Subject: Motion base with a helicopter cockpit

Hello,

We are a start-up that sells helicopter training to small flying schools. We need an electric hexapod motion base with a one-seat cockpit: seat, harness, cyclic, collective and pedals. Three schools want to train on it by spring. After that we expect to sell 30 a year.

Our motion software is written for six legs of 300 mm stroke. The moving load is 500 kg gross. At least 300 kg of that is for a pilot of up to 120 kg and the screens that we will bolt on later, so leave us fixing points. From mid height we need ±170 mm of heave and ±16° of roll and of pitch, each alone, with 0.5 m/s and 0.5 g in heave.

If the power fails, the deck must stay where it is. If the legs run into the end of their travel at full speed, the pilot may feel no more than 4 g on top of gravity. The controls must push back, with up to 100 N at the cyclic grip. They must survive a frightened pilot: 445 N at either grip, 580 N on a pedal. An emergency stop belongs within the pilot's reach.

It stands indoors on concrete. Everything at floor level must fit in a 2.4 m circle. Settled, the deck may be no more than 1,050 mm up, so that one folding step will do. Without pilot and screens it must weigh under 500 kg, for the schools' goods lifts.

A partner supplies the control cabinet: six 400 V motor drives, 48 V at 40 A for the cockpit, and a safety relay with two stop channels.

We can spend €45,000 to build each one, without the cabinet. Our maker is a jobbing machine and sheet-metal shop. There is no money for moulds, dies or casting patterns, and nobody there is qualified to weld aluminium structures.

Regards

---

**What each leg has to push**

The load weighs 500 × 9.81 = 4.9 kN. With a level deck the legs lie flattest when it is settled, at 44° (sine 0.70), so each then holds 4.9 / (6 × 0.70) = 1.17 kN. At 0.5 g upward that becomes 1.76 kN. Tilt and off-centre loads come on top. The drive must also spin itself up, which turns out to matter more.

**Getting 380 mm of heave from 300 mm of stroke**

Upright legs would give 300 mm of heave, or ±150, which is too little. Leaning legs give more than their stroke. I put the lower joints 800 mm from the middle and the upper ones 590 mm, in pairs turned by 60°. Each leg then spans 556 mm sideways. It is 774 mm long retracted and 1,074 extended, so the deck rises by √(1074² − 556²) − √(774² − 556²) = 380 mm. At 19° of roll the longest leg is 299 mm out and the shortest 13. Nose down, the stroke ends at 18°.

Three 25 mm corner plates and three steel box bars make the floor frame. They pack flat and need no welded triangle 2 m across.

**A deck low enough to climb onto**

A motor in line with the screw is the simplest leg. With a 280 mm motor, and a coupling in the room of the belt, it would be 1,054 mm long retracted, which puts the deck about 1,280 mm up. So the motor lies beside the barrel and drives through a toothed belt. The highest part of the settled floor is then at 923 mm.

**Screw lead, motor and brake**

At the top of the heave, 0.5 m/s needs 0.43 m/s along the leg. A 3,000 rpm motor on a 10 mm lead gives 0.50 m/s, and a 5 mm lead only half that. A 20 mm lead would be fast, but would leave 1.55 kN of continuous thrust against the 1.17 kN that merely holds a level deck.

The motor gives 5.5 N m continuously and 16 N m at peak. At 90% efficiency that is 5.5 × 2π / 0.010 × 0.9 = 3.1 kN, and 9 kN at peak. Rotor, pulleys and screw have about 0.0015 kg m², which feels like 0.0015 × (2π / 0.010)² ≈ 600 kg on each leg. With it, 0.5 g takes about 4 kN, so bursts use the peak range. For the buffers' sake each drive's torque limit is set to 10 N m, or 10 × 2π / 0.010 × 0.9 = 5.7 kN. With that the deck still reaches 0.8 g at the top.

Holding the settled deck takes 1,170 × 0.010 / 2π = 1.9 N m per motor. The 12 N m spring brake does that without power. The belt would see 16 / 0.0306 = 520 N at the motor's full peak and 690 N in a strike on a buffer, and may work at 1,200 N.

**Who holds the screw's torque**

Ball joints at both ends would let the rod spin with the screw. A key in the barrel would be one more long, accurate fit. Universal joints hold the torque and need no key. The rod twists a little as the deck moves, and the controller corrects the small length error. Each joint has a steel cross with four hardened trunnions in sealed needle cups.

**Running into the end of travel**

A leg at 500 mm/s brings about 100 J, and most of it is in the spinning drive: ½ × 600 × 0.5² = 75 J. Polyurethane tubes, 78 × 63 × 74 mm, catch the piston at both ends. I estimate 2.5 g on the deck with the drive off. A drive pushing at the motor's full 16 N m would make that 3.1 g and squeeze the lower buffer by 30 mm, where metal meets at 31 and the yokes clear the upper clevises by only about 0.5 mm. With the limit of 10 N m it is 2.8 g and about 24 mm. At the upper end 21 mm × 0.9 kN/mm = 19 kN pulls on six M10 tie rods, 3.2 kN each, or 55 MPa on 58 mm². Their preload, still to be set, must exceed that.

**A deck that nobody has to weld**

The deck is a box 204 mm deep, with 5 mm aluminium skins on folded 3 mm walls and ribs, riveted below and screwed above. Steel skins of 3 mm would weigh 23.6 kg/m² against 13.4, and bend more: 210 × 3³ against 70 × 5³. With about 3.7 m² of skin, that is some 38 kg more to move.

The legs would dent a skin, so they bolt to 20 mm aluminium pads. Webs 15 mm thick tie the pads to both skins and to two long ribs. Rows of 9 mm holes near the nose and partway back along each side are left open for the screens.

**Sticks that push back**

Springs would be cheaper but can't be changed by software. Four identical 48 V loading units, of 40 N m each, work the controls through 71 mm cranks and push rods. In pitch, 40 / 0.071 × 0.107 = 60 N m reaches the stick, or 117 N at a hand 516 mm above the pivot. All four at peak draw 4 × 8.2 = 33 A.

At 445 N the cyclic's 25 × 4 mm steel tube sees 445 × 440 / 1,206 = 162 MPa where it enters its socket, and the collective's, with a longer lever, about 190. S355 yields at 355. The cyclic meets an acetal cup and the pedals meet plates, so neither leans on its loading unit. On the stop in the collective's unit, 445 N at the grip would put 445 × 0.615 × 62 / 128 = 133 N m, more than the unit's own peak of 100 N m. So the lever's tail first meets one of two 10 mm steel pins in its bracket, 1° past its travel, and the unit's stops are set 5° past the crank's. A pin takes 445 × 615 / 46 = 5.9 kN and bends at 5,900 × 36 / 8 / 98 = 271 MPa at most, which hardened steel bears.

The pedal levers, 50 × 18 mm, see 580 × 186 / 7,500 = 14 MPa at their stops. The foot bars screw into the pedal levers by M16 studs, relieved to 13 mm, which see 580 × 63 / 216 = 169 MPa. M12 studs, relieved to 9.4 mm, would see 580 × 63 / 81.5 = 450 MPa unless firm tightening shared the load.

**Where the money goes**

Motors, screws and loading units are bought from catalogues, and I expect them to take most of the €45,000. The structure therefore has to be cheap. The deck is laser-cut and folded, not milled from solid. Barrel, rod and frame bars start as honed tube, hollow shafting and box tube. Housings, yokes and clevises are milled from block. At 30 a year no pattern would pay, and none has to be waited for before the first three units. All six legs are built from the same parts.

**Cables**

Each motor's two cables run down to a clamp on the belt housing, then loop to a connector on the corner plate. One 16 mm cable follows a rear leg to the deck with 48 V, data and both stop channels. A board in the deck fuses each loading unit. The stop button stands on a post at the pilot's right hand.

**Assembly and service**

Each leg is built on the bench with both its joints, then bolted to the floor frame. The deck is filled while open, closed, given its seat and lowered onto the legs. Six side panels, a hatch and the open rear corners give access. A plugged hole under the belt lets its tension be checked in place. To change a belt, the deck must be propped and the leg unbolted.

**Check against the brief**

- 500 kg gross: met on thrust for a level deck with a centred load, 1.17 kN of 3.1 kN. The worst leg, with the deck tilted and the screens out at the nose, has to be worked out once their place is known. Deck, seat and controls are estimated at 170 kg, which leaves 330.
- Heave ±190 mm, roll ±19°, pitch 18° down and 19° up: met.
- Heave speed: met, 0.58 m/s at the top, where it is lowest.
- 0.5 g: met on peak thrust; motor heating to be tested.
- Power failure: missed. The brakes hold the deck only while every belt is whole. They sit on the motor's side of the belt, so a leg with a broken belt sinks onto its buffer. Each screw therefore needs a spring brake of its own, which also drops when a sensor there shows that the belt has gone. Its fixing and its length have to be worked out, since it raises the deck, which has 127 mm to spare.
- End of travel under 4 g: to be tested. With the drives limited to 10 N m the estimate is 2.8 g, with about 7 mm left before metal meets.
- Control feel: met, 117 N.
- 445 N and 580 N: met by calculation in the stick tubes, the pedal levers, the foot bars' studs and the collective's stop pins; to be tested.
- 120 kg pilot: met. The seat's runners load the stand's 3 mm ledges 20 mm from its sides. At 4 g on top of gravity, he and the 20 kg seat put 140 × 9.81 × 5 / 2 = 3.4 kN on each: 3,400 N × 20 mm / 600 mm³ = 113 MPa, and S235 yields at 235.
- Emergency stop and 48 V supply: met, with the button about 0.6 m from the right shoulder and 33 A drawn of the 40.
- Screen fixings: provided; the frame's loads are still to be checked.
- Floor circle: met, 2.1 m with the cable loops.
- Concrete floor: six M16 anchors hold the frame; their pull when the legs strike the buffers is still to be worked out.
- Deck height: met without the screw brakes, 923 mm; to be confirmed with them.
- Mass under 500 kg: met on an estimate of 420 kg.
- €45,000: not costed. Catalogue drives, stock tube and folded sheet serve it, but suppliers' and shop's prices must be added up before release.
- No moulds, dies, patterns or aluminium welding: met. Only the steel seat stand is spot-welded.
- Three units by spring: not shown. It hangs on the screw brakes' design and on delivery times, which have to be asked for.

The model that follows doesn't yet have the screw brakes. They hold up its release, and nobody should ride before they are in and the partner has set the cabinet's six drives to 10 N m.

design.py (build123d, millimetres) builds the pieces and their assembly, and ends with product, the parts list, where each made piece names the folder of its shop programs. Its other words: bodies: what moves as one, the first standing still; joins: how the copies of a body hold; joints: a tree, each at 0 in the pose drawn; loops: pins that close a linkage; couples: gears, screws, belts and cables; cables: drawn only; order: each copy with the way it comes from, and how far; show: about six seconds of the product at work; stands: false if it is held, hung or bolted down; mounted: what a wall, door or bench holds; carries: the load of its use; yearly: how many are made in a year; spec: the ratings, loads, sizes and flows of such a product; drives: what moves each axis; tools: tool points with their payload. Part 1 of 5:

FILE: design.py
"""Electric hexapod motion base, 300 stroke, 500 kg, with a one-seat helicopter cockpit. The nose points to -x."""

import math
from functools import cache

from build123d import *


# ---------------------------------------------------------------- hexapod
FOOT_RADIUS, FOOT_SPREAD = 800, 95  # lower joints: from the middle, and to each side of a corner
HEAD_RADIUS, HEAD_SPREAD = 590, 100  # upper joints
SETTLED, HEAVE, STROKE = 714, 190, 300
ROLL = 19
PLATE_T, CLEVIS_H = 25, 75
FOOT_Z = PLATE_T + CLEVIS_H
HEAD_Z = SETTLED - CLEVIS_H + HEAVE
LEG_SHORT = 774  # joint to joint, retracted

# ---------------------------------------------------------------- standard sizes
PITCH = {3: 0.5, 4: 0.7, 5: 0.8, 6: 1, 8: 1.25, 10: 1.5, 12: 1.75, 16: 2}
TAP_DRILL = {3: 2.5, 4: 3.3, 5: 4.2, 6: 5, 8: 6.8, 10: 8.5, 12: 10.2, 16: 14}
CLEAR = {3: 3.4, 4: 4.5, 5: 5.5, 6: 6.6, 8: 9, 10: 11, 12: 13.5, 16: 17.5}
CAP_HEAD = {3: (5.5, 2.5), 4: (7, 3), 5: (8.5, 4), 6: (10, 5), 8: (13, 6), 10: (16, 8), 16: (24, 14)}  # ISO 4762: head, key
BUTTON_HEAD = {5: (9.5, 2.75, 3), 6: (10.5, 3.3, 4), 8: (14, 4.4, 5), 10: (17.5, 5.5, 6), 16: (28, 8.8, 10)}  # ISO 7380: head, height, key
SUNK_HEAD = 17.9  # ISO 10642 M8
DRILL_POINT = 140
CLINCH_HOLE, RIVET_HOLE = 8.7, 4.9
PLATE_TAP, SIDE_TAP, COVER_TAP, NUT_TAP, M8_DEEP, MOTOR_TAP, EDGE_TAP, LINK_TAP, PEDAL_TAP = 14, 14, 17, 15, 16, 19, 19, 20, 19  # depths of blind threads
WASHER_T = 1.6
PLAY = 0.1  # end play of a pivot, each side
BUSH_PRESS = 0.04  # wrapped bushes are this much over their seats
DIAMOND_D, DIAMOND_LAND, DIAMOND_FLANK = 5.9, 1.5, 30  # beside a dowel or pilot, this relieved pin takes up 0.17 each way in the holes' distance
DIAMOND_SHANK, DIAMOND_DEEP, DIAMOND_PRESS = 10, 10.5, 0.03  # its round shank is pressed in below the face, H7/u6 in aluminium, so that it can't turn
EDGE_BREAK = 0.3  # on the cut edges of plates, sheets and tubes that a hand meets

# ---------------------------------------------------------------- floor frame
PLATE_OUT, PLATE_IN = 925, 715  # outer and inner edge, from the middle
PLATE_HALF, PLATE_FLANK, PLATE_CORNER = 182, 158, 12
ANCHORS = [(882, y) for y in (-172, 172)]
BAR_OFFSET, BAR_LENGTH, BAR_W, BAR_H, BAR_WALL, BAR_CORNER = 585, 1260, 50, 40, 3, 5
BAR_BOLTS = [s * y for s in (-1, 1) for y in (575, 612)]
BAR_SLEEVE_D, BAR_SLEEVE_L, BAR_SLEEVE_HOLE = 18, 40, 18.5  # the sleeves drop through the top wall and clamp the bottom one alone
SOCKET_SIZE, SOCKET_Z, SOCKET_BOLTS = (60, 120, 44), 10, [(12, -68), (12, 68)]  # size 24B connector for the cabinet's cables, from the plate's inner top edge
ENTRY_Y, ENTRY_Z, ENTRY_L, SIDE_ENTRY = {"power": 14, "feedback": 43}, 16, 24, -42  # its four M20 glands, and an M25 one at its end
EARTH_POINT, LUG_T = (890, 0), 0.8

# ---------------------------------------------------------------- universal joint
FORK_IN, FORK_OUT, EAR_R = 38, 60, 26
CUP_D, CUP_PRESS, CUP_IN, CUP_OUT, CUP_FLOOR = 30, 0.04, 38.5, 56, 3
CLIP_GROOVE, CLIP_SLOT, CLIP_T = 31.4, 1.3, 1.2  # DIN 472 30 x 1.2; chosen by thickness to take up the cross's end play, and drawn all alike
CROSS_HALF, CROSS_ARM, CROSS_ROOT = 37, 30, 8
CROSS_NECK, CROSS_NECK_L = 29, 12  # the arms' round ends enter the ears, so that the cross can push a worn cup out
NIPPLE_OUT, NIPPLE_TAP = 26, 9  # one nipple in the cross's crotch greases its four cups through the trunnions
JOURNAL_D, JOURNAL_L, SHANK_D, SHANK_L, SHANK_PRESS, SHANK_RELIEF = 20, 16, 16, 20, 0.04, 14
PULLER_BORE, PULLER_Z = 8.5, -6  # the trunnion's grease way ends in an M8 thread for a puller
CLEVIS_FOOT, CLEVIS_BACK, CLEVIS_SHOULDER, CLEVIS_SLOPE, CLEVIS_STEP, TONGUE_W = 10, 58, 22, 38, 26, 40
CLEVIS_BOLTS = [(0, -76), (0, 70)]  # the front one is tightened with the leg swung upright
CLEVIS_DOWEL, DOWEL_D, DOWEL_DEEP = (45, -35), 8, 14
CLEVIS_EARTH = [(x, -CLEVIS_BACK, -36) for x in (-42, 42)]
HANGER_R, HANGER_SHOULDER, HANGER_WAIST = 20, (-53, -40), (6, -42)  # upper clevis: it clears the yoke with all six legs at the bottom of either buffer
HANGER_HALF, HANGER_FLANGE, HANGER_ROOT, HANGER_BOLTS = 100, 20, 9, [(-82, -16), (82, -16)]
FORK_DEPTH, FORK_ROOT, YOKE_ROUND, ROD_YOKE_H = 52, 11, 10, 70
YOKE_BOLTS = [(x, y) for x in (-14, 14) for y in (-28, 28)]

# ---------------------------------------------------------------- leg: z from the lower joint, retracted; x toward the motor
COVER_Z, COVER_T, HOUSING_TOP = 96, 12, 156
HOUSING_Z = COVER_Z + COVER_T  # metal to metal: the leg's thrust passes this joint
HOUSING_R, HOUSING_END, HOUSING_HALF, HOUSING_CHAMFER, HOUSING_WAIST = 68, 190, 56, 8, 20
CENTRES = 132  # screw to motor
POCKET_TOP, POCKET_R, SPAN_HALF, ISLAND_HALF = 146, 36, 34.5, 20  # belt room: round the pulleys and along the spans
COVER_RECESS_D, COVER_RECESS_DEEP = 28, 4  # in the cover, under the ball screw's end
COVER_BOLTS = [(x, s * y) for x, y in ((-48, 30), (60, 45), (174, 42)) for s in (-1, 1)]
COVER_DOWELS, COVER_DOWEL_DEEP, COVER_COUNTERBORE, SHAFT_HOLE = [(-57, 0), (115, 45)], 11, (11, 6.5), 44
BELT_PORT, BELT_PORT_THREAD = (88, -27), (20, 1.5)  # plugged hole under the belt's span, to see and pluck it
HOUSING_EARTH = (140, 135)
CLAMP_Z, CABLE_X, CABLE_Y, POWER_D, FEEDBACK_D = 120, 204, 14, 11, 8
BARREL_D, BORE = 95, 85  # honed cylinder tube, hard-anodised inside and out
END_BORE, END_BORE_L, BORE_LEAD = 86, 7, 3  # both ends are bored for the spigots, with a lead-in for the guide ring
SPIGOT_D = END_BORE - 0.12
TIE_CIRCLE, TIE_D, TIE_COUNT, TIE_DEEP, TIE_TOP, TIE_THREAD = 114, 10, 6, 16, 638, 24
FLANGE_Z, FLANGE_TOP, FLANGE_D, SPIGOT_Z = 635, 650, 136, 629
SLEEVE_D, SLEEVE_HEAD, SLEEVE_SUNK, SLEEVE_Z = 13, 17, 5, 620  # tie rod nuts
GLAND_D, GLAND_TOP, GLAND_Z, GLAND_PINS, GLAND_PIN = 110, 675, FLANGE_Z, 42, (6, 8)
GLAND_THREAD, GLAND_RELIEF, GLAND_MOUTH = (64, 2), 4, 54  # the mouth takes the piston's snout when the buffer is squeezed
BUSH_D, BUSH_Z, BUSH_L = 50, 646, 20
WIPER_D, WIPER_H, WIPER_LIP, WIPER_Z = 53, 5, 50.5, 668  # closed groove, ISO 6195 type A
PORT_Z, PORT_ANGLE, PORT_THREAD, PORT_L = (198, 610), 35, (10, 1), 4
BREATHERS = [(z, s * PORT_ANGLE) for z in PORT_Z for s in (-1, 1)]
GREASE_PORT = (246, PORT_ANGLE)  # plugged; with the leg 20 out, the ball nut's nipple stands behind it
ROD_D, ROD_BORE, ROD_THREAD, ROD_END, ROD_RELIEF = 45, 30, (36, 1.5), 16, 3
ROD_PLAY, ROD_CHROME = 0.04, 0.015  # ground and chromed, the rod ends at 45 f7, the shaft for a wrapped bush ISO 3547
ROD_GROUND = ROD_D - ROD_PLAY - 2 * ROD_CHROME
ROD_FLATS, ROD_FLATS_L = 41, 12  # for a spanner; they stay outside the wiper over the whole stroke
SHIM_T, SHIM_SEAT = 1, ROD_D + 0.2  # sunk in the rod yoke; chosen by thickness to turn the nut's nipple to the port, and drawn all alike
BEARING_Z, BEARING_D, BEARING_W = 150, 47, 28  # two 7204 back to back
SEAT_D, COLLAR_D, COLLAR_T, CARTRIDGE_TOP = 66, BARREL_D, 4, 187  # bearing cartridge: the barrel stands on its collar alone and clamps it
RING_THREAD, RING_H, RING_BORE, RING_PINS, RING_PIN = (52, 1.5), 7, 38, 22, (3, 5)
LOCK_D, LOCK_H, LOCK_RECESS = 32, 10, 35  # precision lock nut M20 x 1 with two locking screws, 50 kN; it reaches into the pulley
# Buffers of polyurethane, 92 Shore A, 0.9 kN/mm. A leg at 500 mm/s brings 100 J: unbraked and loaded it squeezes one by 16, at 15 kN, which slows the deck at 2.5 g.
# With the drive pushing at its limit of 10 N m all the way, the lower one is squeezed by 24, at 22 kN, and the upper one by 21. Metal would meet at 31 and 28; their chambers are full at 32.
BUFFER_D, BUFFER_BORE, BUFFER_L, BUFFER_Z = 78, 63, 74, 160
BUFFER_SAG, BUFFER_GAP = 2, 1  # the settled deck lies so deep in the lower buffers; the upper ones stand so far beyond the stroke
PISTON_Z, PISTON_TOP = BUFFER_Z + BUFFER_L - BUFFER_SAG, FLANGE_Z - BUFFER_L - BUFFER_GAP - STROKE
CORE_D, CORE_STEP = 58, 3  # cartridge and piston's neck guide the buffers from inside; a step centres the lower one
PISTON_D, SNOUT_Z, SNOUT_D, NECK_TOP = 83, 305, 52, 317
HOOK_Z, HOOK_PIN = 275, (8, 5)  # the piston's holes for a hook spanner
GUIDE_Z, GUIDE_W, GUIDE_T, GUIDE_PLAY, GUIDE_GAP = 236, 20, 4, 0.3, 6  # the play allows for the tube's bore and its anodising
GUIDE_ROOT = BORE - GUIDE_PLAY - 2 * GUIDE_T
SCREW_D, LEAD, SCREW_J, SCREW_END, SCREW_TOP, TIP_D, TIP_L = 25, 10, 20, 17, 640, 15, 12
NUT_Z, NUT_D, NUT_L, NUT_FLANGE, NUT_FLANGE_T, NUT_FLATS = PISTON_Z, 40, 68, 62, 12, 48  # DIN 69051 flanged ball nut
NUT_GREASE = 90  # angle of the M6 grease hole, in a flat of its flange
NUT_BOLTS = [(25.5 * math.cos(math.radians(a)), 25.5 * math.sin(math.radians(a))) for a in (0, 45, 135, 180, 225, 315)]
PISTON_LOCK, YOKE_LOCK = 310, 61  # set screws
# The belt's working pull is 1200 N: the brake puts 390 N on it, the motor's peak 520 N, and a strike on a buffer with the drive at its limit 690 N.
BELT_PITCH, BELT_W, BELT_Z, PULLEY_TEETH, BELT_TEETH, PULLEY_FLANGE = 8, 30, 127, 24, 57, 66  # HTD 8M
SCREW_SEAT, ROTOR_SEAT, KEY_L = (111, 138.5), (116, 152.5), 25  # pulley seats, from the shaft's end to its shoulder
MOTOR_W, MOTOR_L, MOTOR_FLANGE, MOTOR_CAP, MOTOR_SHAFT, MOTOR_PILOT, MOTOR_HOLE = 105, 280, 12, 45, 19, 95, 10  # flange IEC 60072 FF115
TAKE_UP = (-0.5, 1.5)  # the motor slides so far in and out on its screws
MOTOR_BOLTS = [(115 / 2 * math.cos(math.radians(a)), 115 / 2 * math.sin(math.radians(a))) for a in (45, 135, 225, 315)]
PLUG_X, PLUG_Y, PLUG_Z, PLUG_L = 78, 19, 236, 78  # from the motor's flange
CAM_D, CAM_T, CAM_THROW, CAM_PIN, CAM_PIN_WAY = 20, 6, 2.5, (3, 11), 120  # belt tensioner, turned by a pin
CAM_AT = (CENTRES - MOTOR_W / 2 - CAM_D / 2, 13)

# ---------------------------------------------------------------- deck: z from the upper joints
SKIN_T, WALL_T, PANEL_T, BEND_R = 5, 3, 2, 4
DECK_TOP = 279
FLOOR, CEILING = CLEVIS_H + SKIN_T, DECK_TOP - SKIN_T
NOSE, SHOULDER, TAIL = (-1250, 330), (240, 690), (615, 468)
TAPER = math.degrees(math.atan2(SHOULDER[1] - NOSE[1], SHOULDER[0] - NOSE[0]))
WALL_INSET, WALL_REACH, TOP_LINE, FOOT_LINE = 22, 56, 42, 9.5  # web, end of the top flange, screws, rivets: from the deck's edge
SIDE_SPAN, NOSE_HALF, NOSE_FLANGE, REAR_HALF = (19, 1520), 309, 274, 420
SIDE_SCREWS = [90 + 150 * k for k in range(10)]
SIDE_RIVETS = [60 + 157 * k for k in range(10)]
NOSE_SCREWS = [128 * k for k in range(-2, 3)]
NOSE_RIVETS = [140 * k for k in range(-2, 3)]
REAR_SCREWS = [-345 + 138 * k for k in range(6)]
WALL_MID, PANEL_H, PANEL_CORNER, PANEL_SCREW, WINDOW_H = 172, 158, 20, 68, 108
PANELS = [(341, 338, 108), (890, 298, 102), (1198, 298, 102)]  # middle, length, half pitch of the screws
CORNER_SIDE = [(u, WALL_MID + z) for u in (70, 139) for z in (-34, 34)]
CORNER_NOSE = [(y, WALL_MID + z) for y in (222, 282) for z in (-58, 58)]
CORNER_H, CORNER_LEGS = 140, (105, 135)
SIDE_MOUNTS = [(u, WALL_MID + z) for u in (587, 657) for z in (-34, 34)]
NOSE_MOUNTS = (55, 124)
TOP_MOUNTS = [(u, v) for u in NOSE_MOUNTS for v in (TOP_LINE, 86)] + [(u, v) for u in (587, 657) for v in (68, 112)]  # open holes for a screen frame
RIB_FLANGE, RIB_LINE, RIB_HOLE = 36, 20, 90
LONG_RIB_Y, LONG_RIB_SPAN, CROSS_RIB_HALF = 250, (-1170, 555), 228
RIB_STATIONS = [-610 + 137 * k for k in range(9)]
LONG_RIB_SCREWS, SEAT_BOLTS = [-1158, *RIB_STATIONS[:3], *RIB_STATIONS[6:]], RIB_STATIONS[3:6]  # the seat's are M8, and go on into a rail in each long rib
RAIL, RAIL_L, RAIL_CHAMFER, RAIL_SCREWS, RAIL_DOWN = 30, 350, 5, (-160, -68, 68, 160), 17  # square bar under the rib's flange, screwed to its web
LONG_RIB_RIVETS = [-1150 + 105 * k for k in range(17)]
LONG_RIB_HOLES, NOSE_WAY, NOSE_WAY_D = [-1100, -820, -400, -180, 30, 250, 440], -592, 60  # a smaller one lies between the nose webs
CROSS_RIB_SCREWS, CROSS_RIB_RIVETS, CROSS_RIB_HOLES = (-190, 0, 190), [100 * k for k in range(-2, 3)], (-140, 0, 140)
# Thick plates on the floor take the forces of the legs and of the controls to the ribs
PAD_T = 20
PAD_TOP = FLOOR + PAD_T
NOSE_PAD = [(-696, 195), (-665, 228), (-490, 228), (-372, 200), (-311, 135)]
REAR_PAD = [(130, 275), (165, 275), (165, 440), (332, 345), (332, 275), (367, 275), (367, 400), (476, 529), (252, 658), (130, 630)]  # the right one
LOADER_LOBE = [(130, 490), (-4, 490), (-4, 360), (130, 360)]  # what the left one has more
BED, BED_SCREWS = (-1218, -752, 80), [(x, y) for x in (-1200, -770) for y in (-60, 60)]  # under the pedals
OUTRIGGER_X, OUTRIGGER_T, OUTRIGGER_EDGES, OUTRIGGER_TIP = (147, 350), 15, (330, 255), 30  # two webs tie each rear pad to both skins and a long rib
OUTRIGGER_SCREWS, OUTRIGGER_ROOT, OUTRIGGER_HOLES, OUTRIGGER_HOLE = ((35, 105, 315), (35, 105, 240)), (-50, 0, 50), (85, 210), 100
NOSE_WEB_X, NOSE_WEB_EDGES, NOSE_WEB_NOTCH = (-645, -540), (137, 105), (39, 12)  # two webs a side, ahead of the legs and behind them, tie the nose pad to both skins and the long ribs
NOSE_WEB_SCREWS, NOSE_WEB_HOLE = ((55, 117), (55, 87)), (70, 60)  # in the foot and in the top, from the rib
STIFFENER, STIFFENER_L, STIFFENER_SCREWS, CORNER_STIFFENER = 20, 320, (-150, 0, 150), (660, 68)  # under the free edges of top plate and cyclic plate
PEDAL_PLATE, CYCLIC_PLATE, HATCH, LEDGE = (-1142, -712, 240), (-624, -430, 195), (-429, -308, 195), 30
BAY_RIB = PEDAL_PLATE[1] - LEDGE / 2
PEDAL_PLATE_SCREWS = [(x, s * y) for x, y in ((-1127, 146), (-1127, 225), (-920, 225)) for s in (-1, 1)]
CYCLIC_PLATE_SCREWS = [(x, s * y) for x, y in ((-609, 140), (-450, 180)) for s in (-1, 1)]
HATCH_SCREWS = [(x, s * y) for x, y in ((-409, 180), (-323, 80)) for s in (-1, 1)]
SLOT_SPAN, SLOT_W = (-1049, -795), 26
GLAND_AT, GLAND_HOLE, DECK_EARTH = (60, 370), 25.2, (60, 460)  # cockpit cable and its earth stud
BOARD_AT, BOARD_SIZE, BOARD_HOLES, BOARD_T, BOARD_LIFT = (-150, 420), (150, 110), [(x, y) for x in (-70, 0, 70) for y in (-50, 50)], 1.6, 11
BOARD_PLUGS = {"supply": (56, -14), "signals": (44, 46), "stop": (-20, 46), "cyclic grip": (-58, 46), "collective grip": (-43, 46),
               "collective": (24, -25), "pitch": (0, -25), "roll": (-24, -25), "pedal": (-48, -25)}
STANDOFF_D, COCKPIT_D, TIE_WRAPS = 4.2, 16, (300, 400, 500)

# ---------------------------------------------------------------- controls
LOADER_D, LOADER_H, OUTPUT_H, OUTPUT_D, OUTPUT_PILOT, LOADER_BOLTS, OUTPUT_BOLTS = 120, 75, 6, 56, 20, 96, 40
LOADER_TAP = 18
OUTPUT_DOWEL = (0, OUTPUT_BOLTS / 2)
CRANK_T, LINK_D, LINK_GAP, PIN_TAP = 10, 14, 26, 18
LINK_L = {"Push rod": 140, "Collective rod": 190}  # ball to ball
BALL_D, BALL_W, BALL_NECK, BALL_FOOT, EYE_D, EYE_W = 21, 24, 11.5, 16, 30, 9  # rod ends that tilt 30 degrees; the ball's long necks need no spacers
# The stick goes 15 degrees from its centre, which lies 5 ahead of where it stands; the collective lies full down and rises 30; the pedals go 80 each way
CRANK_RANGE = {"pitch": (-28, 16), "roll": (-24, 24), "collective": (0, 58), "pedal": (-18, 18)}
LOADER_PLUG, DRIVER_HOLE = (LOADER_D / 2 + 36, 24), 15
BALL_OFF = BALL_W / 2
CRANK_Z = PAD_TOP + LOADER_H + OUTPUT_H
LINK_Z = CRANK_Z + CRANK_T + BALL_OFF
PEDAL_X, PEDAL_Y, PEDAL_Z, POST_W, POST_T, POST_L = -900, 92, 112, 50, 18, 343
POST_HOLES = [POST_L - 40 * k for k in range(3)]  # three heights for the foot bar
FOOT_BAR_D, FOOT_BAR_L, FOOT_STUD, STUD_RELIEF = 22, 126, 16, (13, 4)
TOMMY_D, TOMMY_Z = 8, FOOT_BAR_L - 12  # to tighten the foot bar
CRANK_R = PEDAL_Y - POST_T / 2 - BALL_OFF
BLOCK_W, BLOCK_H, BLOCK_BOLTS = 60, 30, (40, 90)
PEDAL_SHOULDER, PEDAL_SHIM, BUSH_FLANGE = 60, 0.5, 1  # the shim is chosen from 0.1 to 1, with the screw tight, to leave 0.1 to 0.3 of end play; drawn all alike
PEDAL_SEAT = PEDAL_SHOULDER - POST_T - PEDAL_SHIM - 2 * (BUSH_FLANGE + PLAY)  # the pedal screws' shoulders lie that deep in the block
PEDAL_STOP, PEDAL_STOP_T = [(-105, 110), (-68, 110), (-68, 76), (-50, 76)], 10  # from the pivot; the posts meet it just past their travel
PEDAL_STOP_SCREWS = [(x, y) for x in (-92, -62) for y in (-52, 52)]
HUB, TUBE_D, TUBE_WALL, SOCKET_L = 34, 25, 4, 40  # sticks bear 445 N at the grip, pedals 580 N
PIVOT_D, PIVOT_THREAD, PIVOT_BUSH, CHEEK_T = 12, 10, 14, 10.4  # flanged bush 12 x 14 x 9 on a shoulder screw ISO 7379
CHEEK_IN = HUB / 2 + BUSH_FLANGE + PLAY
CHEEK_OUT = CHEEK_IN + CHEEK_T
CYCLIC_X, CYCLIC_Z, CYCLIC_LEAN, HUB_TOP, HUB_TAIL = -525, 312, 7, 76, 132
TAIL_PINS = (107, 117)  # pitch and roll rod ends below the pivot
STOP_PIN, STOP_REACH, STOP_ROUND = 22, 160, 3  # the hub's round tip meets a cup 15 degrees from centre, whichever way the stick goes
STOP_BORE, STOP_D, STOP_H, STOP_FLOOR, STOP_BOLTS, STOP_OFFSET = 103, 120, 80, 12, (46, 46), 31
RING_HALF, RING_WINDOW, RING_TALL = 46, 30, 24
GIMBAL_FOOT, GIMBAL_BOLTS, FOOT_T, FOOT_CORNER, LUG_R, GIMBAL_WINDOW = (134, 104), (112, 82), 8, 12, 18, 74
STICK_RISE, STICK_BEND, STICK_REACH = 325, 125, 76
GRIP_SOCKET, GRIP_BORE, GRIP_CAVITY, GRIP_WAY, GRIP_SEAT = 30, 25.2, 21, 14, 16
COLLECTIVE_AT, COLLECTIVE_RISE, COLLECTIVE_TRAVEL, LEVER_L, COLLECTIVE_L = (250, -325, 336), 30, 30, 100, 540
LEVER_RISE = COLLECTIVE_RISE + COLLECTIVE_TRAVEL / 2  # at mid travel the lever's tail hangs plumb
BRACKET_FOOT, BRACKET_BOLTS, CHEEK_R, LEVER_SLOT = (110, 104), (84, 82), 32, 92
# The collective's tail meets a pin through the bracket's cheeks 1 degree past its travel; the stops in its loading unit are set 5 degrees past the crank's
LEVER_STOPS, LEVER_STOP, STOP_CHEEK = [(-33.8, -38), (33.8, -38)], (10, 55), (90, 30)  # from the pivot; pin; the cheeks' wider foot
BUTTON_D, BUTTON_DEEP = 12, 12
STATION_AT, STATION_POST, STATION_FEET = (-100, 320), (70, 20, 260), 44  # emergency stop, at the pilot's right hand
STATION_W, STATION_H, STATION_WALL, STATION_FIX, STATION_CABLE = 68, 27, 2.5, 54, 7
GROMMET_AT, GROMMET_HOLE = (0, 320), 11

# ---------------------------------------------------------------- seat
STAND_SPAN, STAND_HALF, STAND_TOP, STAND_T, STAND_FOOT, STAND_LEDGE, STAND_LAP = (-272, 135), 215, 490, 3, 30, 40, 34
SOLE_EDGE, CLAMP_W, CLAMP_T = 270, 50, 8  # a flat bar holds each side's foot down, close to its bend
STAND_RIVETS = [DECK_TOP + 38, STAND_TOP - 26]
STAND_BOLT_X = (STAND_SPAN[0] - 19, STAND_SPAN[1] + 19)
SIDE_RECESS, END_RECESS = (-50, 382, 260, 84), (0, 415, 290, 76)  # middle, height, length, depth
RUNNER_Y, RUNNER_BOLTS, RUNNER_SPAN, RUNNER_SIZE = 193, (-220, 90), (-268, 193), (34, 26)
# A cross bolt in each end of each runner stops the seat 50 ahead of where it stands and 30 behind: over that travel the stick clears the cushion at its stop
SLIDER_SPAN, SEAT_TRAVEL, RUNNER_FLOOR = (-205, 150), (-50, 30), 12
RUNNER_STOPS = [(end + travel + s * 3, STAND_TOP + RUNNER_FLOOR + 6) for s, end, travel in zip((-1, 1), SLIDER_SPAN, SEAT_TRAVEL)]
HARNESS_BAR, HARNESS_BAR_D, HORN_R = (215, 452), 25, 24
STUD_D, STUD_L, STUD_THREAD, STUD_WASHER = 10, 26, 18, 2  # the bar's ends are turned down to studs that pass through the horns
SWIVEL_D, SWIVEL_L, SWIVEL_FLANGE, END_T = 15, 4, (22, 2), 3  # the lock nut clamps a shoulder bush, on which the lap belt's end swivels
STRAP_W, STRAP_T, STRAP_Y = 48, 2, 86
STRAP_LAP = (490, 560)  # each shoulder strap goes round the bar, and its tail is locked to it here by a three-bar slide
# station, face of the middle panel, crest of the bolsters, its distance from the middle, half width, far side
BACK_ROWS = [(655, 100, 92, 185, 212, 150), (668, 78, 62, 200, 230, 172), (700, 84, 38, 212, 244, 186), (750, 100, 6, 222, 254, 202), (810, 121, -6, 228, 259, 221),
             (880, 146, 26, 226, 255, 245), (960, 174, 94, 214, 242, 272), (1040, 203, 154, 199, 227, 296), (1110, 226, 188, 185, 214, 312),
             (1150, 216, 200, 174, 203, 319), (1180, 221, 212, 162, 191, 316), (1200, 238, 233, 146, 174, 304), (1208, 262, 259, 130, 152, 286)]
CUSHION_ROWS = [(-424, 674, 677, 150, 182, 640), (-416, 692, 700, 172, 210, 614), (-392, 703, 727, 194, 238, 599), (-340, 704, 743, 205, 254, 594), (-270, 695, 744, 210, 260, 594),
                (-190, 680, 725, 212, 260, 594), (-110, 665, 692, 212, 254, 594), (-30, 652, 660, 208, 244, 594), (40, 644, 647, 200, 232, 594), (110, 636, 639, 185, 215, 598)]
HEADREST_ROWS = [(1219, 268, 318, 108), (1226, 250, 331, 126), (1250, 240, 341, 136), (1295, 244, 340, 132), (1340, 252, 327, 123), (1361, 261, 312, 112), (1370, 275, 297, 94)]
PANEL_HALF, POST_Y, HEAD_POST = 108, 42, (286, 12)


# ================================================================ sketches and cutters
UP, DOWN, TO_X, FROM_X, TO_Y, FROM_Y = Rot(0, 0, 0), Rot(180, 0, 0), Rot(0, 90, 0), Rot(0, -90, 0), Rot(-90, 0, 0), Rot(90, 0, 0)
LOW = (Align.CENTER, Align.CENTER, Align.MIN)
HIGH = (Align.CENTER, Align.CENTER, Align.MAX)


def polar(radius, angle):
    return radius * math.cos(math.radians(angle)), radius * math.sin(math.radians(angle))


def grid(x, y, at=(0, 0)):
    return [(at[0] + i * x / 2, at[1] + j * y / 2) for i in (-1, 1) for j in (-1, 1)]


def turned(*points, edge=0.5):
    """Half section through (diameter, z), anticlockwise. Square outside corners get the edge break, or the chamfer that a third number gives."""
    corners, out = [Vector(p[0] / 2, 0, p[1]) for p in points], []
    for k, b in enumerate(corners):
        before, after = corners[k - 1] - b, corners[(k + 1) % len(corners)] - b
        size = points[k][2] if len(points[k]) > 2 else edge
        square = abs(before.dot(after)) < 1e-9 and before.cross(after).Y > 0
        if b.X and size and square and min(before.length, after.length) > 1.9 * size:
            out += [b + before.normalized() * size, b + after.normalized() * size]
        else:
            out.append(b)
    return Face(Wire.make_polygon(out))


def ring(bore, outside, z0, z1, edge=0.5):
    return turned((bore, z0), (outside, z0), (outside, z1), (bore, z1), edge=edge)


def point_of(d):
    return d / 2 / math.tan(math.radians(DRILL_POINT / 2))


@cache
def drilled(d, depth):
    """A blind hole down from z = 0, with the drill's point."""
    return Solid.revolve(turned((0, -depth - point_of(d)), (d, -depth), (d, 0), (0, 0), edge=0), 360, Axis.Z)


def tap_drill_depth(d, depth):
    return depth + 3 * PITCH[d]


@cache
def tapped(d, depth):
    """A blind tapped hole down from z = 0, with the tap drill's run-on."""
    core, end = TAP_DRILL[d], -tap_drill_depth(d, depth)
    return Solid.revolve(turned((0, end - point_of(core)), (core, end), (core, -depth), (d, -depth), (d, 0), (0, 0), edge=0), 360, Axis.Z)


def outline(points, radius=0):
    with BuildSketch() as flat:
        Polygon(*points, align=None)
        if radius:
            fillet(flat.vertices(), radius)
    return flat.sketch


def mirrored(half):
    return [(x, -y) for x, y in half] + list(half)[::-1]


def folded(path, t, r):
    """Section of a folded sheet whose middle follows the path, with inside bend radius r."""
    points = [Vector(p) for p in path]
    ways = [(b - a).normalized() for a, b in zip(points, points[1:])]
    lefts = [Vector(-w.Y, w.X) for w in ways]
    mitres = [lefts[0], *((a + b) / (1 + a.dot(b)) for a, b in zip(lefts, lefts[1:])), lefts[-1]]
    sides = {s: [p + m * (s * t / 2) for p, m in zip(points, mitres)] for s in (-1, 1)}
    with BuildSketch() as section:
        Polygon(*sides[-1], *sides[1][::-1], align=None)
        for k, (a, b) in enumerate(zip(ways, ways[1:]), 1):
            inner = 1 if a.cross(b).Z > 0 else -1
            for side, radius in ((-inner, r + t), (inner, r)):
                fillet(section.vertices().sort_by_distance(sides[side][k])[0], radius)
    return section.sketch


# ================================================================ standard parts
def shank(d, length):
    return (0, -length), (d - 1.2, -length), (d, 0.6 - length)


def make_cap_screw(d, length):
    head, key = CAP_HEAD[d]
    with BuildPart() as screw:
        revolve(turned(*shank(d, length), (d, 0), (head, 0, 0), (head, d, 0.09 * d), (0, d)), Axis.Z)
        with BuildSketch(Plane.XY.offset(d)):
            RegularPolygon(key / 2, 6, major_radius=False)
        extrude(amount=-0.55 * d, mode=Mode.SUBTRACT)
    return screw.part


def make_button_screw(d, length):
    head, high, key = BUTTON_HEAD[d]
    with BuildPart() as screw:
        revolve(turned(*shank(d, length), (d, 0), (head, 0), (head, 0.15 * high), (0.8 * head, 0.65 * high), (0.5 * head, high), (0, high), edge=0), Axis.Z)
        with BuildSketch(Plane.XY.offset(high)):
            RegularPolygon(key / 2, 6, major_radius=False)
        extrude(amount=-0.6 * high, mode=Mode.SUBTRACT)
    return screw.part


def make_countersunk_screw(length):
    with BuildPart() as screw:
        revolve(turned(*shank(8, length), (8, 4 - SUNK_HEAD / 2), (SUNK_HEAD, 0), (0, 0), edge=0), Axis.Z)
        with BuildSketch():
            RegularPolygon(2.5, 6, major_radius=False)
        extrude(amount=-3.5, mode=Mode.SUBTRACT)
    return screw.part


def make_set_screw(d, length):
    with BuildPart() as screw:
        revolve(turned(*shank(d, length), (d, 0), (0, 0), edge=0), Axis.Z)
        with BuildSketch():
            RegularPolygon(d / 4, 6, major_radius=False)
        extrude(amount=-d / 2, mode=Mode.SUBTRACT)
    return screw.part


def make_shoulder_screw(length):
    """ISO 7379, 12 with M10; the shoulder is h8."""
    d, top = PIVOT_D - 0.02, length
    with BuildPart() as screw:
        revolve(turned(*shank(PIVOT_THREAD, 16), (PIVOT_THREAD, -3), (7.9, -3), (7.9, 0), (d, 0), (d, top), (18, top), (18, top + 8, 0.6), (0, top + 8), edge=0), Axis.Z)
        with BuildSketch(Plane.XY.offset(top + 8)):
            RegularPolygon(3, 6, major_radius=False)
        extrude(amount=-4.9, mode=Mode.SUBTRACT)
    return screw.part


def make_nut(d, flats, high, collar=0):
    with BuildPart() as nut:
        with BuildSketch():
            RegularPolygon(flats / 2, 6, major_radius=False)
        extrude(amount=high)
        if collar:  # holds the nylon ring
            Cylinder(0.45 * flats, high + collar, align=LOW)
        Hole(d / 2)
    return nut.part


def make_washer(bore, outside, t):
    with BuildPart() as washer:
        revolve(ring(bore, outside, 0, t, edge=0), Axis.Z)
    return washer.part


def make_spring_pin():
    """ISO 8752, 6 x 35, as fitted."""
    with BuildPart() as pin:
        revolve(turned((3.6, -17.5, 0), (6, -17.5), (6, 17.5), (3.6, 17.5, 0)), Axis.Z)
        Box(6, 0.7, 35, align=(Align.MIN, Align.CENTER, Align.CENTER), mode=Mode.SUBTRACT)
    return pin.part


def make_dowel(d, length):
    with BuildPart() as dowel:
        revolve(ring(0, d, 0, length, edge=0.1 * d), Axis.Z)
    return dowel.part


def make_diamond_pin(d, length):
    """A round shank to press in, and a relieved head whose two lands bear along y."""
    tip = math.sqrt(DIAMOND_D**2 - DIAMOND_LAND**2) / 2 + DIAMOND_LAND / 2 / math.tan(math.radians(DIAMOND_FLANK))
    waist, seat = tip * math.tan(math.radians(DIAMOND_FLANK)), d + DIAMOND_PRESS
    with BuildPart() as pin:
        revolve(turned((0, 0), (seat, 0), (seat, DIAMOND_SHANK), (DIAMOND_D, DIAMOND_SHANK), (DIAMOND_D, length), (0, length), edge=0.8), Axis.Z)
        with BuildSketch(Plane.XY.offset(DIAMOND_SHANK)):
            Circle(d)
            Polygon((waist, 0), (0, tip), (-waist, 0), (0, -tip), align=None, mode=Mode.SUBTRACT)
        extrude(amount=length - DIAMOND_SHANK, mode=Mode.SUBTRACT)
    return pin.part


def make_clinch_nut():
    with BuildPart() as nut:
        revolve(turned((6, -0.9), (CLINCH_HOLE, -0.9), (CLINCH_HOLE, 0), (11, 0), (11, 4), (6, 4), edge=0), Axis.Z)
    return nut.part


def make_blind_rivet(grip):
    with BuildPart() as rivet:
        revolve(turned((0, -grip - 5), (5, -grip - 5), (7, -grip - 2), (7, -grip), (4.8, -grip), (4.8, 0), (10, 0), (10, 0.7), (6, 2), (3, 2), (3, 0.6), (0, 0.6), edge=0), Axis.Z)
    return rivet.part


def make_key(width):
    with BuildPart() as key:
        with BuildSketch():
            SlotOverall(KEY_L, width)
        extrude(amount=width)
    return key.part


def make_bore_circlip():
    with BuildPart() as clip:
        with BuildSketch():
            Circle(CLIP_GROOVE / 2)
            with Locations((0, 0.6)):
                Circle(CLIP_GROOVE / 2 - 3.6, mode=Mode.SUBTRACT)
            Rectangle(5.5, CLIP_GROOVE, align=(Align.CENTER, Align.MAX), mode=Mode.SUBTRACT)
            with Locations((-4.8, -12.5), (4.8, -12.5)):
                Circle(1, mode=Mode.SUBTRACT)
        extrude(amount=CLIP_T)
    return clip.part


def make_shaft_circlip():
    with BuildPart() as clip:
        with BuildSketch():
            with Locations((0, -0.7)):
                Circle(10)
            Circle(14.3 / 2, mode=Mode.SUBTRACT)
            Rectangle(3.3, 12, align=(Align.CENTER, Align.MAX), mode=Mode.SUBTRACT)
        extrude(amount=1)
    return clip.part


def make_flanged_bush():
    bore, back = PIVOT_D + 0.04, PIVOT_BUSH + BUSH_PRESS
    with BuildPart() as bush:
        revolve(turned((bore, -8), (back, -8, 0.3), (back, 0), (20, 0), (20, BUSH_FLANGE), (bore, BUSH_FLANGE, 0.3), edge=0), Axis.Z)
    return bush.part


def make_floor_anchor():
    """M16 anchor bolt with its washer."""
    # It goes on 125 into the concrete; that part is left off
    with BuildPart() as anchor:
        revolve(turned((0, -PLATE_T), (16, -PLATE_T), (16, 0), (30, 0), (30, 3), (0, 3), edge=0), Axis.Z)
        with BuildSketch(Plane.XY.offset(3)):
            RegularPolygon(12, 6, major_radius=False)
        extrude(amount=10)
    return anchor.part


# ================================================================ floor frame
def clevis_at(side):
    """The lower clevis on that side of the corner at +x; its y points along the leg, seen from above."""
    foot = Vector(FOOT_RADIUS, side * FOOT_SPREAD)
    way = Vector(HEAD_RADIUS, -side * HEAD_SPREAD).rotate(Axis.Z, 60 * side) - foot
    return Pos(foot.X, foot.Y, FOOT_Z) * Rot(0, 0, math.degrees(math.atan2(way.Y, way.X)) - 90)


def hanger_at(side):
    """The upper clevis on that side of the pad at +x, in the deck's frame; it hangs upside down."""
    head = Vector(HEAD_RADIUS, side * HEAD_SPREAD)
    way = Vector(FOOT_RADIUS, -side * FOOT_SPREAD).rotate(Axis.Z, 60 * side) - head
    return Pos(head.X, head.Y, 0) * Rot(0, 0, math.degrees(math.atan2(way.Y, way.X)) - 90) * Rot(0, 180, 0)


def plan(frame, points):
    return [tuple((frame * Pos(*p)).position)[:2] for p in points]


PLATE_BOLTS = [p for s in (-1, 1) for p in plan(clevis_at(s), CLEVIS_BOLTS)]
PLATE_DOWELS = [p for s in (-1, 1) for p in plan(clevis_at(s), [CLEVIS_DOWEL])]
PLATE_BAR_BOLTS = [p for s in (-1, 1) for p in plan(Rot(0, 0, 60 * s), [(BAR_OFFSET, -s * y) for y in BAR_BOLTS if y > 0])]
PLATE_SMALL = [*[(PLATE_IN + x, y) for x, y in SOCKET_BOLTS], EARTH_POINT]


def plate_outline():
    flank = Vector(PLATE_OUT, PLATE_HALF) + Vector(polar(PLATE_FLANK, 150))  # along the link bar
    inner = flank + Vector(polar(2 * (flank.X - PLATE_IN), 240))  # square to it
    return outline(mirrored([(inner.X, inner.Y), (flank.X, flank.Y), (PLATE_OUT, PLATE_HALF)]), PLATE_CORNER)


def make_corner_plate():
    with BuildPart() as plate:
        extrude(plate_outline(), PLATE_T, dir=(0, 0, 1))
        for d, spots in ((16, PLATE_BOLTS), (10, PLATE_BAR_BOLTS), (CLEAR[16], ANCHORS), (DOWEL_D, PLATE_DOWELS)):
            with Locations(*spots):
                Hole(d / 2)
        with Locations(Pos(0, 0, PLATE_T)), Locations(*PLATE_SMALL):
            add(tapped(6, PLATE_TAP), mode=Mode.SUBTRACT)
    return plate.part


def make_link_bar():
    with BuildPart() as bar:
        with BuildSketch(Plane.XZ):
            RectangleRounded(BAR_W, BAR_H, BAR_CORNER)
            RectangleRounded(BAR_W - 2 * BAR_WALL, BAR_H - 2 * BAR_WALL, BAR_CORNER - BAR_WALL, mode=Mode.SUBTRACT)
        extrude(amount=BAR_LENGTH / 2, both=True)
        chamfer(bar.faces().filter_by(Axis.Y).edges(), EDGE_BREAK)
        with Locations(*[(0, y) for y in BAR_BOLTS]):
            Hole(CLEAR[10] / 2)
            Cylinder(BAR_SLEEVE_HOLE / 2, BAR_H / 2, align=LOW, mode=Mode.SUBTRACT)
    return bar.part


def cable_entry(flats):
    """A cable gland, from outside."""
    with BuildPart() as entry:
        revolve(turned((0, 0), (flats - 2, 0, 0), (flats - 2, ENTRY_L, 3), (0, ENTRY_L)), Axis.Z)
        with BuildSketch():
            RegularPolygon(flats / 2, 6, major_radius=False)
        extrude(amount=7)
    return entry.part


def make_base_connector():
    """It hangs on the plate's inner edge by two lugs. Six modules: two motors, two encoders, the cockpit's 48 V and its signals."""
    deep, wide, high = SOCKET_SIZE
    with BuildPart() as housing:
        with BuildSketch(Plane.YZ), Locations((0, SOCKET_Z)):
            RectangleRounded(wide, high, 4)
        extrude(amount=-deep)
        with BuildSketch():
            with Locations(*[(0, y) for _, y in SOCKET_BOLTS]):
                RectangleRounded(42, 20, 4)
            with Locations(*SOCKET_BOLTS):
                Circle(CLEAR[6] / 2, mode=Mode.SUBTRACT)
        extrude(amount=5)
        with BuildSketch(Plane.YZ.offset(-deep)), Locations((0, SOCKET_Z)):  # contact insert, keyed by its cut corner
            Polygon((-48, -17), (48, -17), (48, 11), (42, 17), (-48, 17), align=None)
            with GridLocations(14.6, 0, 6, 1), GridLocations(6, 7, 2, 4):
                Circle(1.25, mode=Mode.SUBTRACT)
        extrude(amount=8, mode=Mode.SUBTRACT)
        with Locations(*[Pos(0, s * y, ENTRY_Z) * TO_X for y in ENTRY_Y.values() for s in (-1, 1)]):
            add(cable_entry(24))
        add(Pos(SIDE_ENTRY, wide / 2, SOCKET_Z) * TO_Y * cable_entry(29))
    return housing.part


def make_ring_terminal():
    with BuildPart() as lug:
        with BuildSketch():
            Circle(6)
            Rectangle(22, 6, align=(Align.MIN, Align.CENTER))
            Circle(3.2, mode=Mode.SUBTRACT)
        extrude(amount=LUG_T)
        with Locations(Pos(11, 0, 3.2) * TO_X):
            Cylinder(3, 11, align=LOW)
    return lug.part


# ================================================================ universal joint
def cup_seats():
    """The two needle cup bores of a fork along z, with their circlip grooves and lead-ins."""
    half = [(CUP_D, CUP_OUT), (CLIP_GROOVE, CUP_OUT), (CLIP_GROOVE, CUP_OUT + CLIP_SLOT), (CUP_D, CUP_OUT + CLIP_SLOT), (CUP_D, FORK_OUT - 0.5), (CUP_D + 1, FORK_OUT), (0, FORK_OUT)]
    return Solid.revolve(turned(*[(d, -z) for d, z in half[::-1]], *half, edge=0), 360, Axis.Z)


def clevis_foot():
    with BuildSketch() as foot:
        with Locations((0, (EAR_R - CLEVIS_BACK) / 2)):
            Rectangle(2 * FORK_OUT, EAR_R + CLEVIS_BACK)
        (_, rear), (_, front) = CLEVIS_BOLTS
        with Locations((0, (rear + front) / 2)):
            SlotCenterToCenter(front - rear, TONGUE_W, rotation=90)
        fillet(foot.vertices().filter_by(lambda v: abs(v.X) < FORK_IN and -CLEVIS_BACK - 0.1 < v.Y < EAR_R + 0.1), 12)
    return foot.sketch


def clevis_ear():
    """Side view of an ear: y forward, z up."""
    corner = Vector(-CLEVIS_BACK, -CLEVIS_SHOULDER)
    touch = polar(EAR_R, math.degrees(math.atan2(corner.Y, corner.X) - math.acos(EAR_R / corner.length)))
    with BuildSketch() as ear:
        with BuildLine():
            Polyline(touch, corner, (-CLEVIS_BACK, -CLEVIS_H), (EAR_R, -CLEVIS_H), (EAR_R, 0))
            ThreePointArc((EAR_R, 0), (0, EAR_R), touch)
        make_face()
    return ear.sketch


def clevis_mouth(back):
    """The room between the ears, from that far behind the pin, open to the front."""
    with BuildSketch() as mouth, Locations((0, -back)):
        RectangleRounded(2 * FORK_IN, back + EAR_R + 2 * FORK_ROOT, FORK_ROOT, align=(Align.CENTER, Align.MIN))
    return mouth.sketch


SLOPE_AT = Pos(0, -CLEVIS_BACK, -CLEVIS_SHOULDER) * Rot(-CLEVIS_SLOPE, 0, 0)  # square to the leg


def make_clevis():
    with BuildPart() as clevis:
        extrude(Plane.YZ * clevis_ear(), FORK_OUT, both=True)
        extrude(Pos(0, 0, EAR_R) * clevis_mouth(CLEVIS_STEP), EAR_R + CLEVIS_H - CLEVIS_FOOT, dir=(0, 0, -1), mode=Mode.SUBTRACT)
        with Locations(SLOPE_AT):
            Box(2 * FORK_IN, 2 * CLEVIS_BACK, 2 * CLEVIS_H, align=LOW, mode=Mode.SUBTRACT)
        extrude(Pos(0, 0, -CLEVIS_H) * clevis_foot(), CLEVIS_FOOT, dir=(0, 0, 1))
        add(TO_X * cup_seats(), mode=Mode.SUBTRACT)
        with Locations(*CLEVIS_BOLTS):
            Hole(CLEAR[16] / 2)
        with Locations(Pos(*CLEVIS_DOWEL, -CLEVIS_H) * DOWN):
            add(drilled(DOWEL_D, DOWEL_DEEP), mode=Mode.SUBTRACT)
        with Locations(*[Pos(p) * FROM_Y for p in CLEVIS_EARTH]):
            add(tapped(6, SIDE_TAP), mode=Mode.SUBTRACT)
    return clevis.part


def hanger_front():
    """The upper clevis seen along y: two ears on a floor, with a flange to each side."""
    half = [(HANGER_HALF, -CLEVIS_H), (HANGER_HALF, HANGER_FLANGE - CLEVIS_H), (FORK_OUT, HANGER_FLANGE - CLEVIS_H), (FORK_OUT, EAR_R), (FORK_IN, EAR_R), (FORK_IN, CLEVIS_FOOT - CLEVIS_H)]
    with BuildSketch() as front:
        Polygon(*half, *[(-x, z) for x, z in half[::-1]], align=None)
        fillet(front.vertices().filter_by(lambda v: abs(v.X) < HANGER_HALF and v.Y < 0), HANGER_ROOT)
    return front.sketch


def hanger_ear():
    """Side view of the upper clevis; its waist lets the yoke swing 43 degrees."""
    back, front = [polar(HANGER_R, math.degrees(math.atan2(z, y) + s * math.acos(HANGER_R / math.hypot(y, z)))) for s, (y, z) in ((-1, HANGER_SHOULDER), (1, HANGER_WAIST))]
    with BuildSketch() as ear:
        with BuildLine():
            Polyline(back, HANGER_SHOULDER, (HANGER_SHOULDER[0], -CLEVIS_H), (HANGER_R, -CLEVIS_H), (HANGER_R, HANGER_FLANGE - CLEVIS_H), HANGER_WAIST, front)
            ThreePointArc(front, (0, HANGER_R), back)
        make_face()
        fillet(ear.vertices().sort_by_distance(HANGER_WAIST)[0], HANGER_ROOT)
    return ear.sketch


def make_head_clevis():
    with BuildPart() as clevis:
        extrude(Plane.YZ * hanger_ear(), HANGER_HALF, both=True)
        extrude(Plane.XZ * hanger_front(), CLEVIS_BACK, both=True, mode=Mode.INTERSECT)
        add(TO_X * cup_seats(), mode=Mode.SUBTRACT)
        with Locations(*HANGER_BOLTS):
            Hole(CLEAR[16] / 2)
        with Locations(Pos(*CLEVIS_DOWEL, -CLEVIS_H) * DOWN):
            add(drilled(DOWEL_D, DOWEL_DEEP), mode=Mode.SUBTRACT)
    return clevis.part

def yoke_side(height):
    with BuildSketch() as side:
        Circle(EAR_R)
        Rectangle(2 * EAR_R, height, align=(Align.CENTER, Align.MIN))
    return side.sketch


def yoke_front(height):
    """Seen along x: y across the fork, z up."""
    with BuildSketch() as front:
        with Locations((0, height)):
            Rectangle(2 * FORK_OUT, height + EAR_R, align=(Align.CENTER, Align.MAX))
        with Locations((0, FORK_DEPTH)):
            RectangleRounded(2 * FORK_IN, 2 * FORK_DEPTH, FORK_ROOT, align=(Align.CENTER, Align.MAX), mode=Mode.SUBTRACT)
    return front.sketch


def fork(height):
    """A yoke's fork: pins along y, base at z = height."""
    with BuildPart() as yoke:
        extrude(Plane.XZ * yoke_side(height), FORK_OUT, both=True)
        fillet([e for e in yoke.edges() if abs(abs(e.center().Y) - FORK_OUT) < 0.01 and e.center().Z < height - 1], YOKE_ROUND)
        extrude(Plane.YZ * yoke_front(height), 2 * EAR_R, both=True, mode=Mode.INTERSECT)
        add(TO_Y * cup_seats(), mode=Mode.SUBTRACT)
    return yoke.part


def make_foot_yoke():
    with BuildPart() as yoke:
        add(fork(COVER_Z))
        with Locations(Pos(0, 0, COVER_Z)), Locations(*YOKE_BOLTS):
            add(tapped(8, M8_DEEP), mode=Mode.SUBTRACT)
    return yoke.part


def make_rod_yoke():
    with BuildPart() as yoke:
        add(fork(ROD_YOKE_H))
        with Locations((0, 0, ROD_YOKE_H)):
            Cylinder(SHIM_SEAT / 2, SHIM_T, align=HIGH, mode=Mode.SUBTRACT)
            Hole(ROD_THREAD[0] / 2)
        with Locations(Pos(0, 0, YOKE_LOCK) * TO_X):
            Cylinder(3, EAR_R, align=LOW, mode=Mode.SUBTRACT)
    return yoke.part


def cross_outline():
    with BuildSketch() as plus:
        Rectangle(2 * CROSS_HALF, CROSS_ARM)
        Rectangle(CROSS_ARM, 2 * CROSS_HALF)
        fillet(plus.vertices().filter_by(lambda v: max(abs(v.X), abs(v.Y)) < CROSS_HALF - 1), CROSS_ROOT)
    return plus.sketch


CROSS_NIPPLE = Rot(0, 0, 45) * Pos(NIPPLE_OUT, 0, 0) * TO_X


def make_cross():
    with BuildPart() as cross:
        extrude(cross_outline(), CROSS_ARM / 2, both=True)
        with Locations(TO_X, FROM_X, TO_Y, FROM_Y):
            add(Solid.revolve(ring(CROSS_NECK, 1.5 * CROSS_ARM, CROSS_HALF - CROSS_NECK_L, CROSS_HALF, edge=0), 360, Axis.Z), mode=Mode.SUBTRACT)
        with Locations(TO_X, TO_Y):
            Cylinder(SHANK_D / 2, 2 * CROSS_HALF, mode=Mode.SUBTRACT)
        with Locations(CROSS_NIPPLE):
            CounterBoreHole(TAP_DRILL[6] / 2, 3, NIPPLE_TAP, depth=NIPPLE_OUT)
    return cross.part


def make_trunnion():
    seat = SHANK_D + SHANK_PRESS
    with BuildPart() as pin:
        revolve(turned((8, -SHANK_L), (seat, -SHANK_L, 1), (seat, 0), (JOURNAL_D, 0), (JOURNAL_D, JOURNAL_L, 1),
                       (PULLER_BORE, JOURNAL_L), (PULLER_BORE, PULLER_Z), (8, PULLER_Z), edge=0), Axis.Z)
        with BuildSketch(Plane.XZ), Locations((SHANK_RELIEF / 2, -1)):  # run-out for the grinding wheel
            SlotOverall(6, 2, align=(Align.MIN, Align.CENTER))
        revolve(axis=Axis.Z, mode=Mode.SUBTRACT)
    return pin.part


def make_needle_cup():
    floor, shell = CUP_OUT - CUP_FLOOR + 0.05, CUP_D + CUP_PRESS
    with BuildPart() as cup:
        revolve(turned((JOURNAL_D + 0.04, CUP_IN), (shell, CUP_IN), (shell, CUP_OUT), (0, CUP_OUT), (0, floor), (JOURNAL_D + 0.04, floor), edge=0.4), Axis.Z)
    return cup.part


# ================================================================ leg
TIE_RODS = [polar(TIE_CIRCLE / 2, 360 / TIE_COUNT * k) for k in range(TIE_COUNT)]
MOTOR_SEAT = CENTRES + sum(TAKE_UP) / 2
MOTOR_HOLES = [(MOTOR_SEAT + x, y) for x, y in MOTOR_BOLTS]
HOUSING_SIDE_HOLES = [Pos(HOUSING_END, 0, CLAMP_Z) * TO_X, *[Pos(HOUSING_EARTH[0], s * HOUSING_HALF, HOUSING_EARTH[1]) * way for s, way in ((-1, FROM_Y), (1, TO_Y))]]
SCREW_Z = BEARING_Z + BEARING_W
ROD_TOP = LEG_SHORT - ROD_YOKE_H
NUT_NIPPLE = Rot(0, 0, NUT_GREASE) * Pos(NUT_FLATS / 2, 0, NUT_Z - NUT_FLANGE_T / 2) * TO_X
HOOK_HOLES = [Pos(0, s * CORE_D / 2, HOOK_Z) * way for s, way in ((-1, FROM_Y), (1, TO_Y))]


def housing_outline():
    with BuildSketch() as shape:
        Circle(HOUSING_R)
        Rectangle(HOUSING_END, 2 * HOUSING_HALF, align=(Align.MIN, Align.CENTER))
        chamfer(shape.vertices().group_by(Axis.X)[-1], HOUSING_CHAMFER)
        fillet(shape.vertices().filter_by(lambda v: 0 < v.X < HOUSING_R and abs(abs(v.Y) - HOUSING_HALF) < 0.01), HOUSING_WAIST)
    return shape.sketch


def belt_room():
    with BuildSketch() as room:
        with Locations((0, 0), (CENTRES, 0)):
            Circle(POCKET_R)
        with Locations((CENTRES / 2, 0)):
            Rectangle(CENTRES, 2 * SPAN_HALF)
            SlotOverall(CENTRES - 2 * POCKET_R - 4, 2 * ISLAND_HALF, mode=Mode.SUBTRACT)  # an island that carries a tie rod and the tensioner
    return room.sketch


def motor_seat():
    with BuildSketch() as seat, Locations((MOTOR_SEAT, 0)):
        SlotCenterToCenter(TAKE_UP[1] - TAKE_UP[0], MOTOR_PILOT + 0.1)
    return seat.sketch


def make_belt_housing():
    with BuildPart() as housing:
        extrude(Pos(0, 0, HOUSING_Z) * housing_outline(), HOUSING_TOP - HOUSING_Z, dir=(0, 0, 1))
        extrude(Pos(0, 0, HOUSING_Z) * belt_room(), POCKET_TOP - HOUSING_Z, dir=(0, 0, 1), mode=Mode.SUBTRACT)
        extrude(Pos(0, 0, HOUSING_TOP) * motor_seat(), COLLAR_T, dir=(0, 0, -1), mode=Mode.SUBTRACT)
        with Locations((0, 0, HOUSING_TOP)):
            CounterBoreHole(SEAT_D / 2, COLLAR_D / 2 + 0.5, COLLAR_T)
            with Locations((CENTRES, 0)):
                Hole(SHAFT_HOLE / 2)
            with Locations(*TIE_RODS):
                add(tapped(TIE_D, TIE_DEEP + 2), mode=Mode.SUBTRACT)
            with Locations(*MOTOR_HOLES):
                add(tapped(8, MOTOR_TAP), mode=Mode.SUBTRACT)
            with Locations(CAM_AT):
                add(tapped(6, SIDE_TAP), mode=Mode.SUBTRACT)
        with Locations(*[Pos(*p, HOUSING_Z) * DOWN for p in COVER_BOLTS]):
            add(tapped(6, COVER_TAP), mode=Mode.SUBTRACT)
        with Locations(*[Pos(*p, HOUSING_Z) * DOWN for p in COVER_DOWELS]):
            add(drilled(6, COVER_DOWEL_DEEP), mode=Mode.SUBTRACT)
        with Locations(*HOUSING_SIDE_HOLES):
            add(tapped(6, SIDE_TAP), mode=Mode.SUBTRACT)
    return housing.part


def make_belt_cover():
    with BuildPart() as cover:
        extrude(Pos(0, 0, COVER_Z) * housing_outline(), COVER_T, dir=(0, 0, 1))
        with Locations(*[Pos(*p, COVER_Z) * DOWN for p in COVER_BOLTS]):
            CounterBoreHole(CLEAR[6] / 2, COVER_COUNTERBORE[0] / 2, COVER_COUNTERBORE[1])
        with Locations(*[(*p, COVER_Z + COVER_T) for p in YOKE_BOLTS]):
            CounterSinkHole(CLEAR[8] / 2, SUNK_HEAD / 2, counter_sink_angle=90)
        with Locations(*COVER_DOWELS):
            Hole(3)
        with Locations(BELT_PORT):
            Hole(BELT_PORT_THREAD[0] / 2)
        with Locations((0, 0, HOUSING_Z)):
            Cylinder(COVER_RECESS_D / 2, COVER_RECESS_DEEP, align=HIGH, mode=Mode.SUBTRACT)
    return cover.part


def make_screw_plug(d, length, key):
    with BuildPart() as plug:
        revolve(turned(*shank(d, length), (d, 0), (d + 4, 0, 0), (d + 4, 3), (0, 3)), Axis.Z)
        with BuildSketch(Plane.XY.offset(3)):
            RegularPolygon(key / 2, 6, major_radius=False)
        extrude(amount=-5, mode=Mode.SUBTRACT)
    return plug.part


def make_bearing_cartridge():
    thread, collar, seat, step = RING_THREAD[0], HOUSING_TOP - COLLAR_T, SEAT_D - 0.06, BUFFER_BORE - 0.5
    with BuildPart() as cartridge:
        revolve(turned((40, POCKET_TOP), (seat, POCKET_TOP), (seat, collar), (COLLAR_D, collar), (COLLAR_D, HOUSING_TOP), (SPIGOT_D, HOUSING_TOP), (SPIGOT_D, BUFFER_Z),
                       (step, BUFFER_Z), (step, BUFFER_Z + CORE_STEP), (CORE_D, BUFFER_Z + CORE_STEP), (CORE_D, CARTRIDGE_TOP), (thread, CARTRIDGE_TOP),
                       (thread, SCREW_Z + 2), (thread + 0.6, SCREW_Z + 2, 0), (thread + 0.6, SCREW_Z - 1), (BEARING_D, SCREW_Z - 1), (BEARING_D, BEARING_Z), (40, BEARING_Z)), Axis.Z)
    return cartridge.part


def make_ring_nut():
    with BuildPart() as nut:
        revolve(turned((RING_BORE, 0), (BEARING_D - 1, 0), (BEARING_D - 1, 2), (RING_THREAD[0], 2, 1), (RING_THREAD[0], RING_H + 2, 1), (RING_BORE, RING_H + 2)), Axis.Z)
        with Locations((0, 0, RING_H + 2)), PolarLocations(RING_PINS, 2):
            add(drilled(*RING_PIN), mode=Mode.SUBTRACT)  # for a pin spanner
    return nut.part


def raceways(gap):
    """The line between the rings of the bearing pair: over the two rows of balls."""
    return [(d + gap, z + row) for row in (0, BEARING_W / 2) for d, z in ((30, 3), (39, 5), (39, 9), (30, 11))]


def make_bearing_inner():
    with BuildPart() as inner:
        revolve(turned((SCREW_J, 0), (30, 0), *raceways(0), (30, BEARING_W), (SCREW_J, BEARING_W), edge=0.3), Axis.Z)
    return inner.part


def make_bearing_outer():
    with BuildPart() as outer:
        revolve(turned((30.4, 1), (37, 1), (37, 0), (BEARING_D, 0), (BEARING_D, BEARING_W), (37, BEARING_W), (37, BEARING_W - 1), (30.4, BEARING_W - 1), *raceways(0.4)[::-1], edge=0.3), Axis.Z)
    return outer.part


def make_lock_nut():
    with BuildPart() as nut:
        revolve(turned((SCREW_J, 0), (LOCK_D, 0), (LOCK_D, LOCK_H - 1), (27, LOCK_H), (SCREW_J, LOCK_H), edge=0), Axis.Z)
        with PolarLocations(LOCK_D / 2, 4, start_angle=45):
            Box(4, 4, 2 * LOCK_H, mode=Mode.SUBTRACT)
        with BuildSketch(*[Plane(Pos(s * LOCK_D / 2, 0, 3.5) * way) for s, way in ((1, TO_X), (-1, FROM_X))]):  # its screws press brass pads into the thread
            RegularPolygon(1.25, 6, major_radius=False)
        extrude(amount=-2.5, mode=Mode.SUBTRACT)
    return nut.part
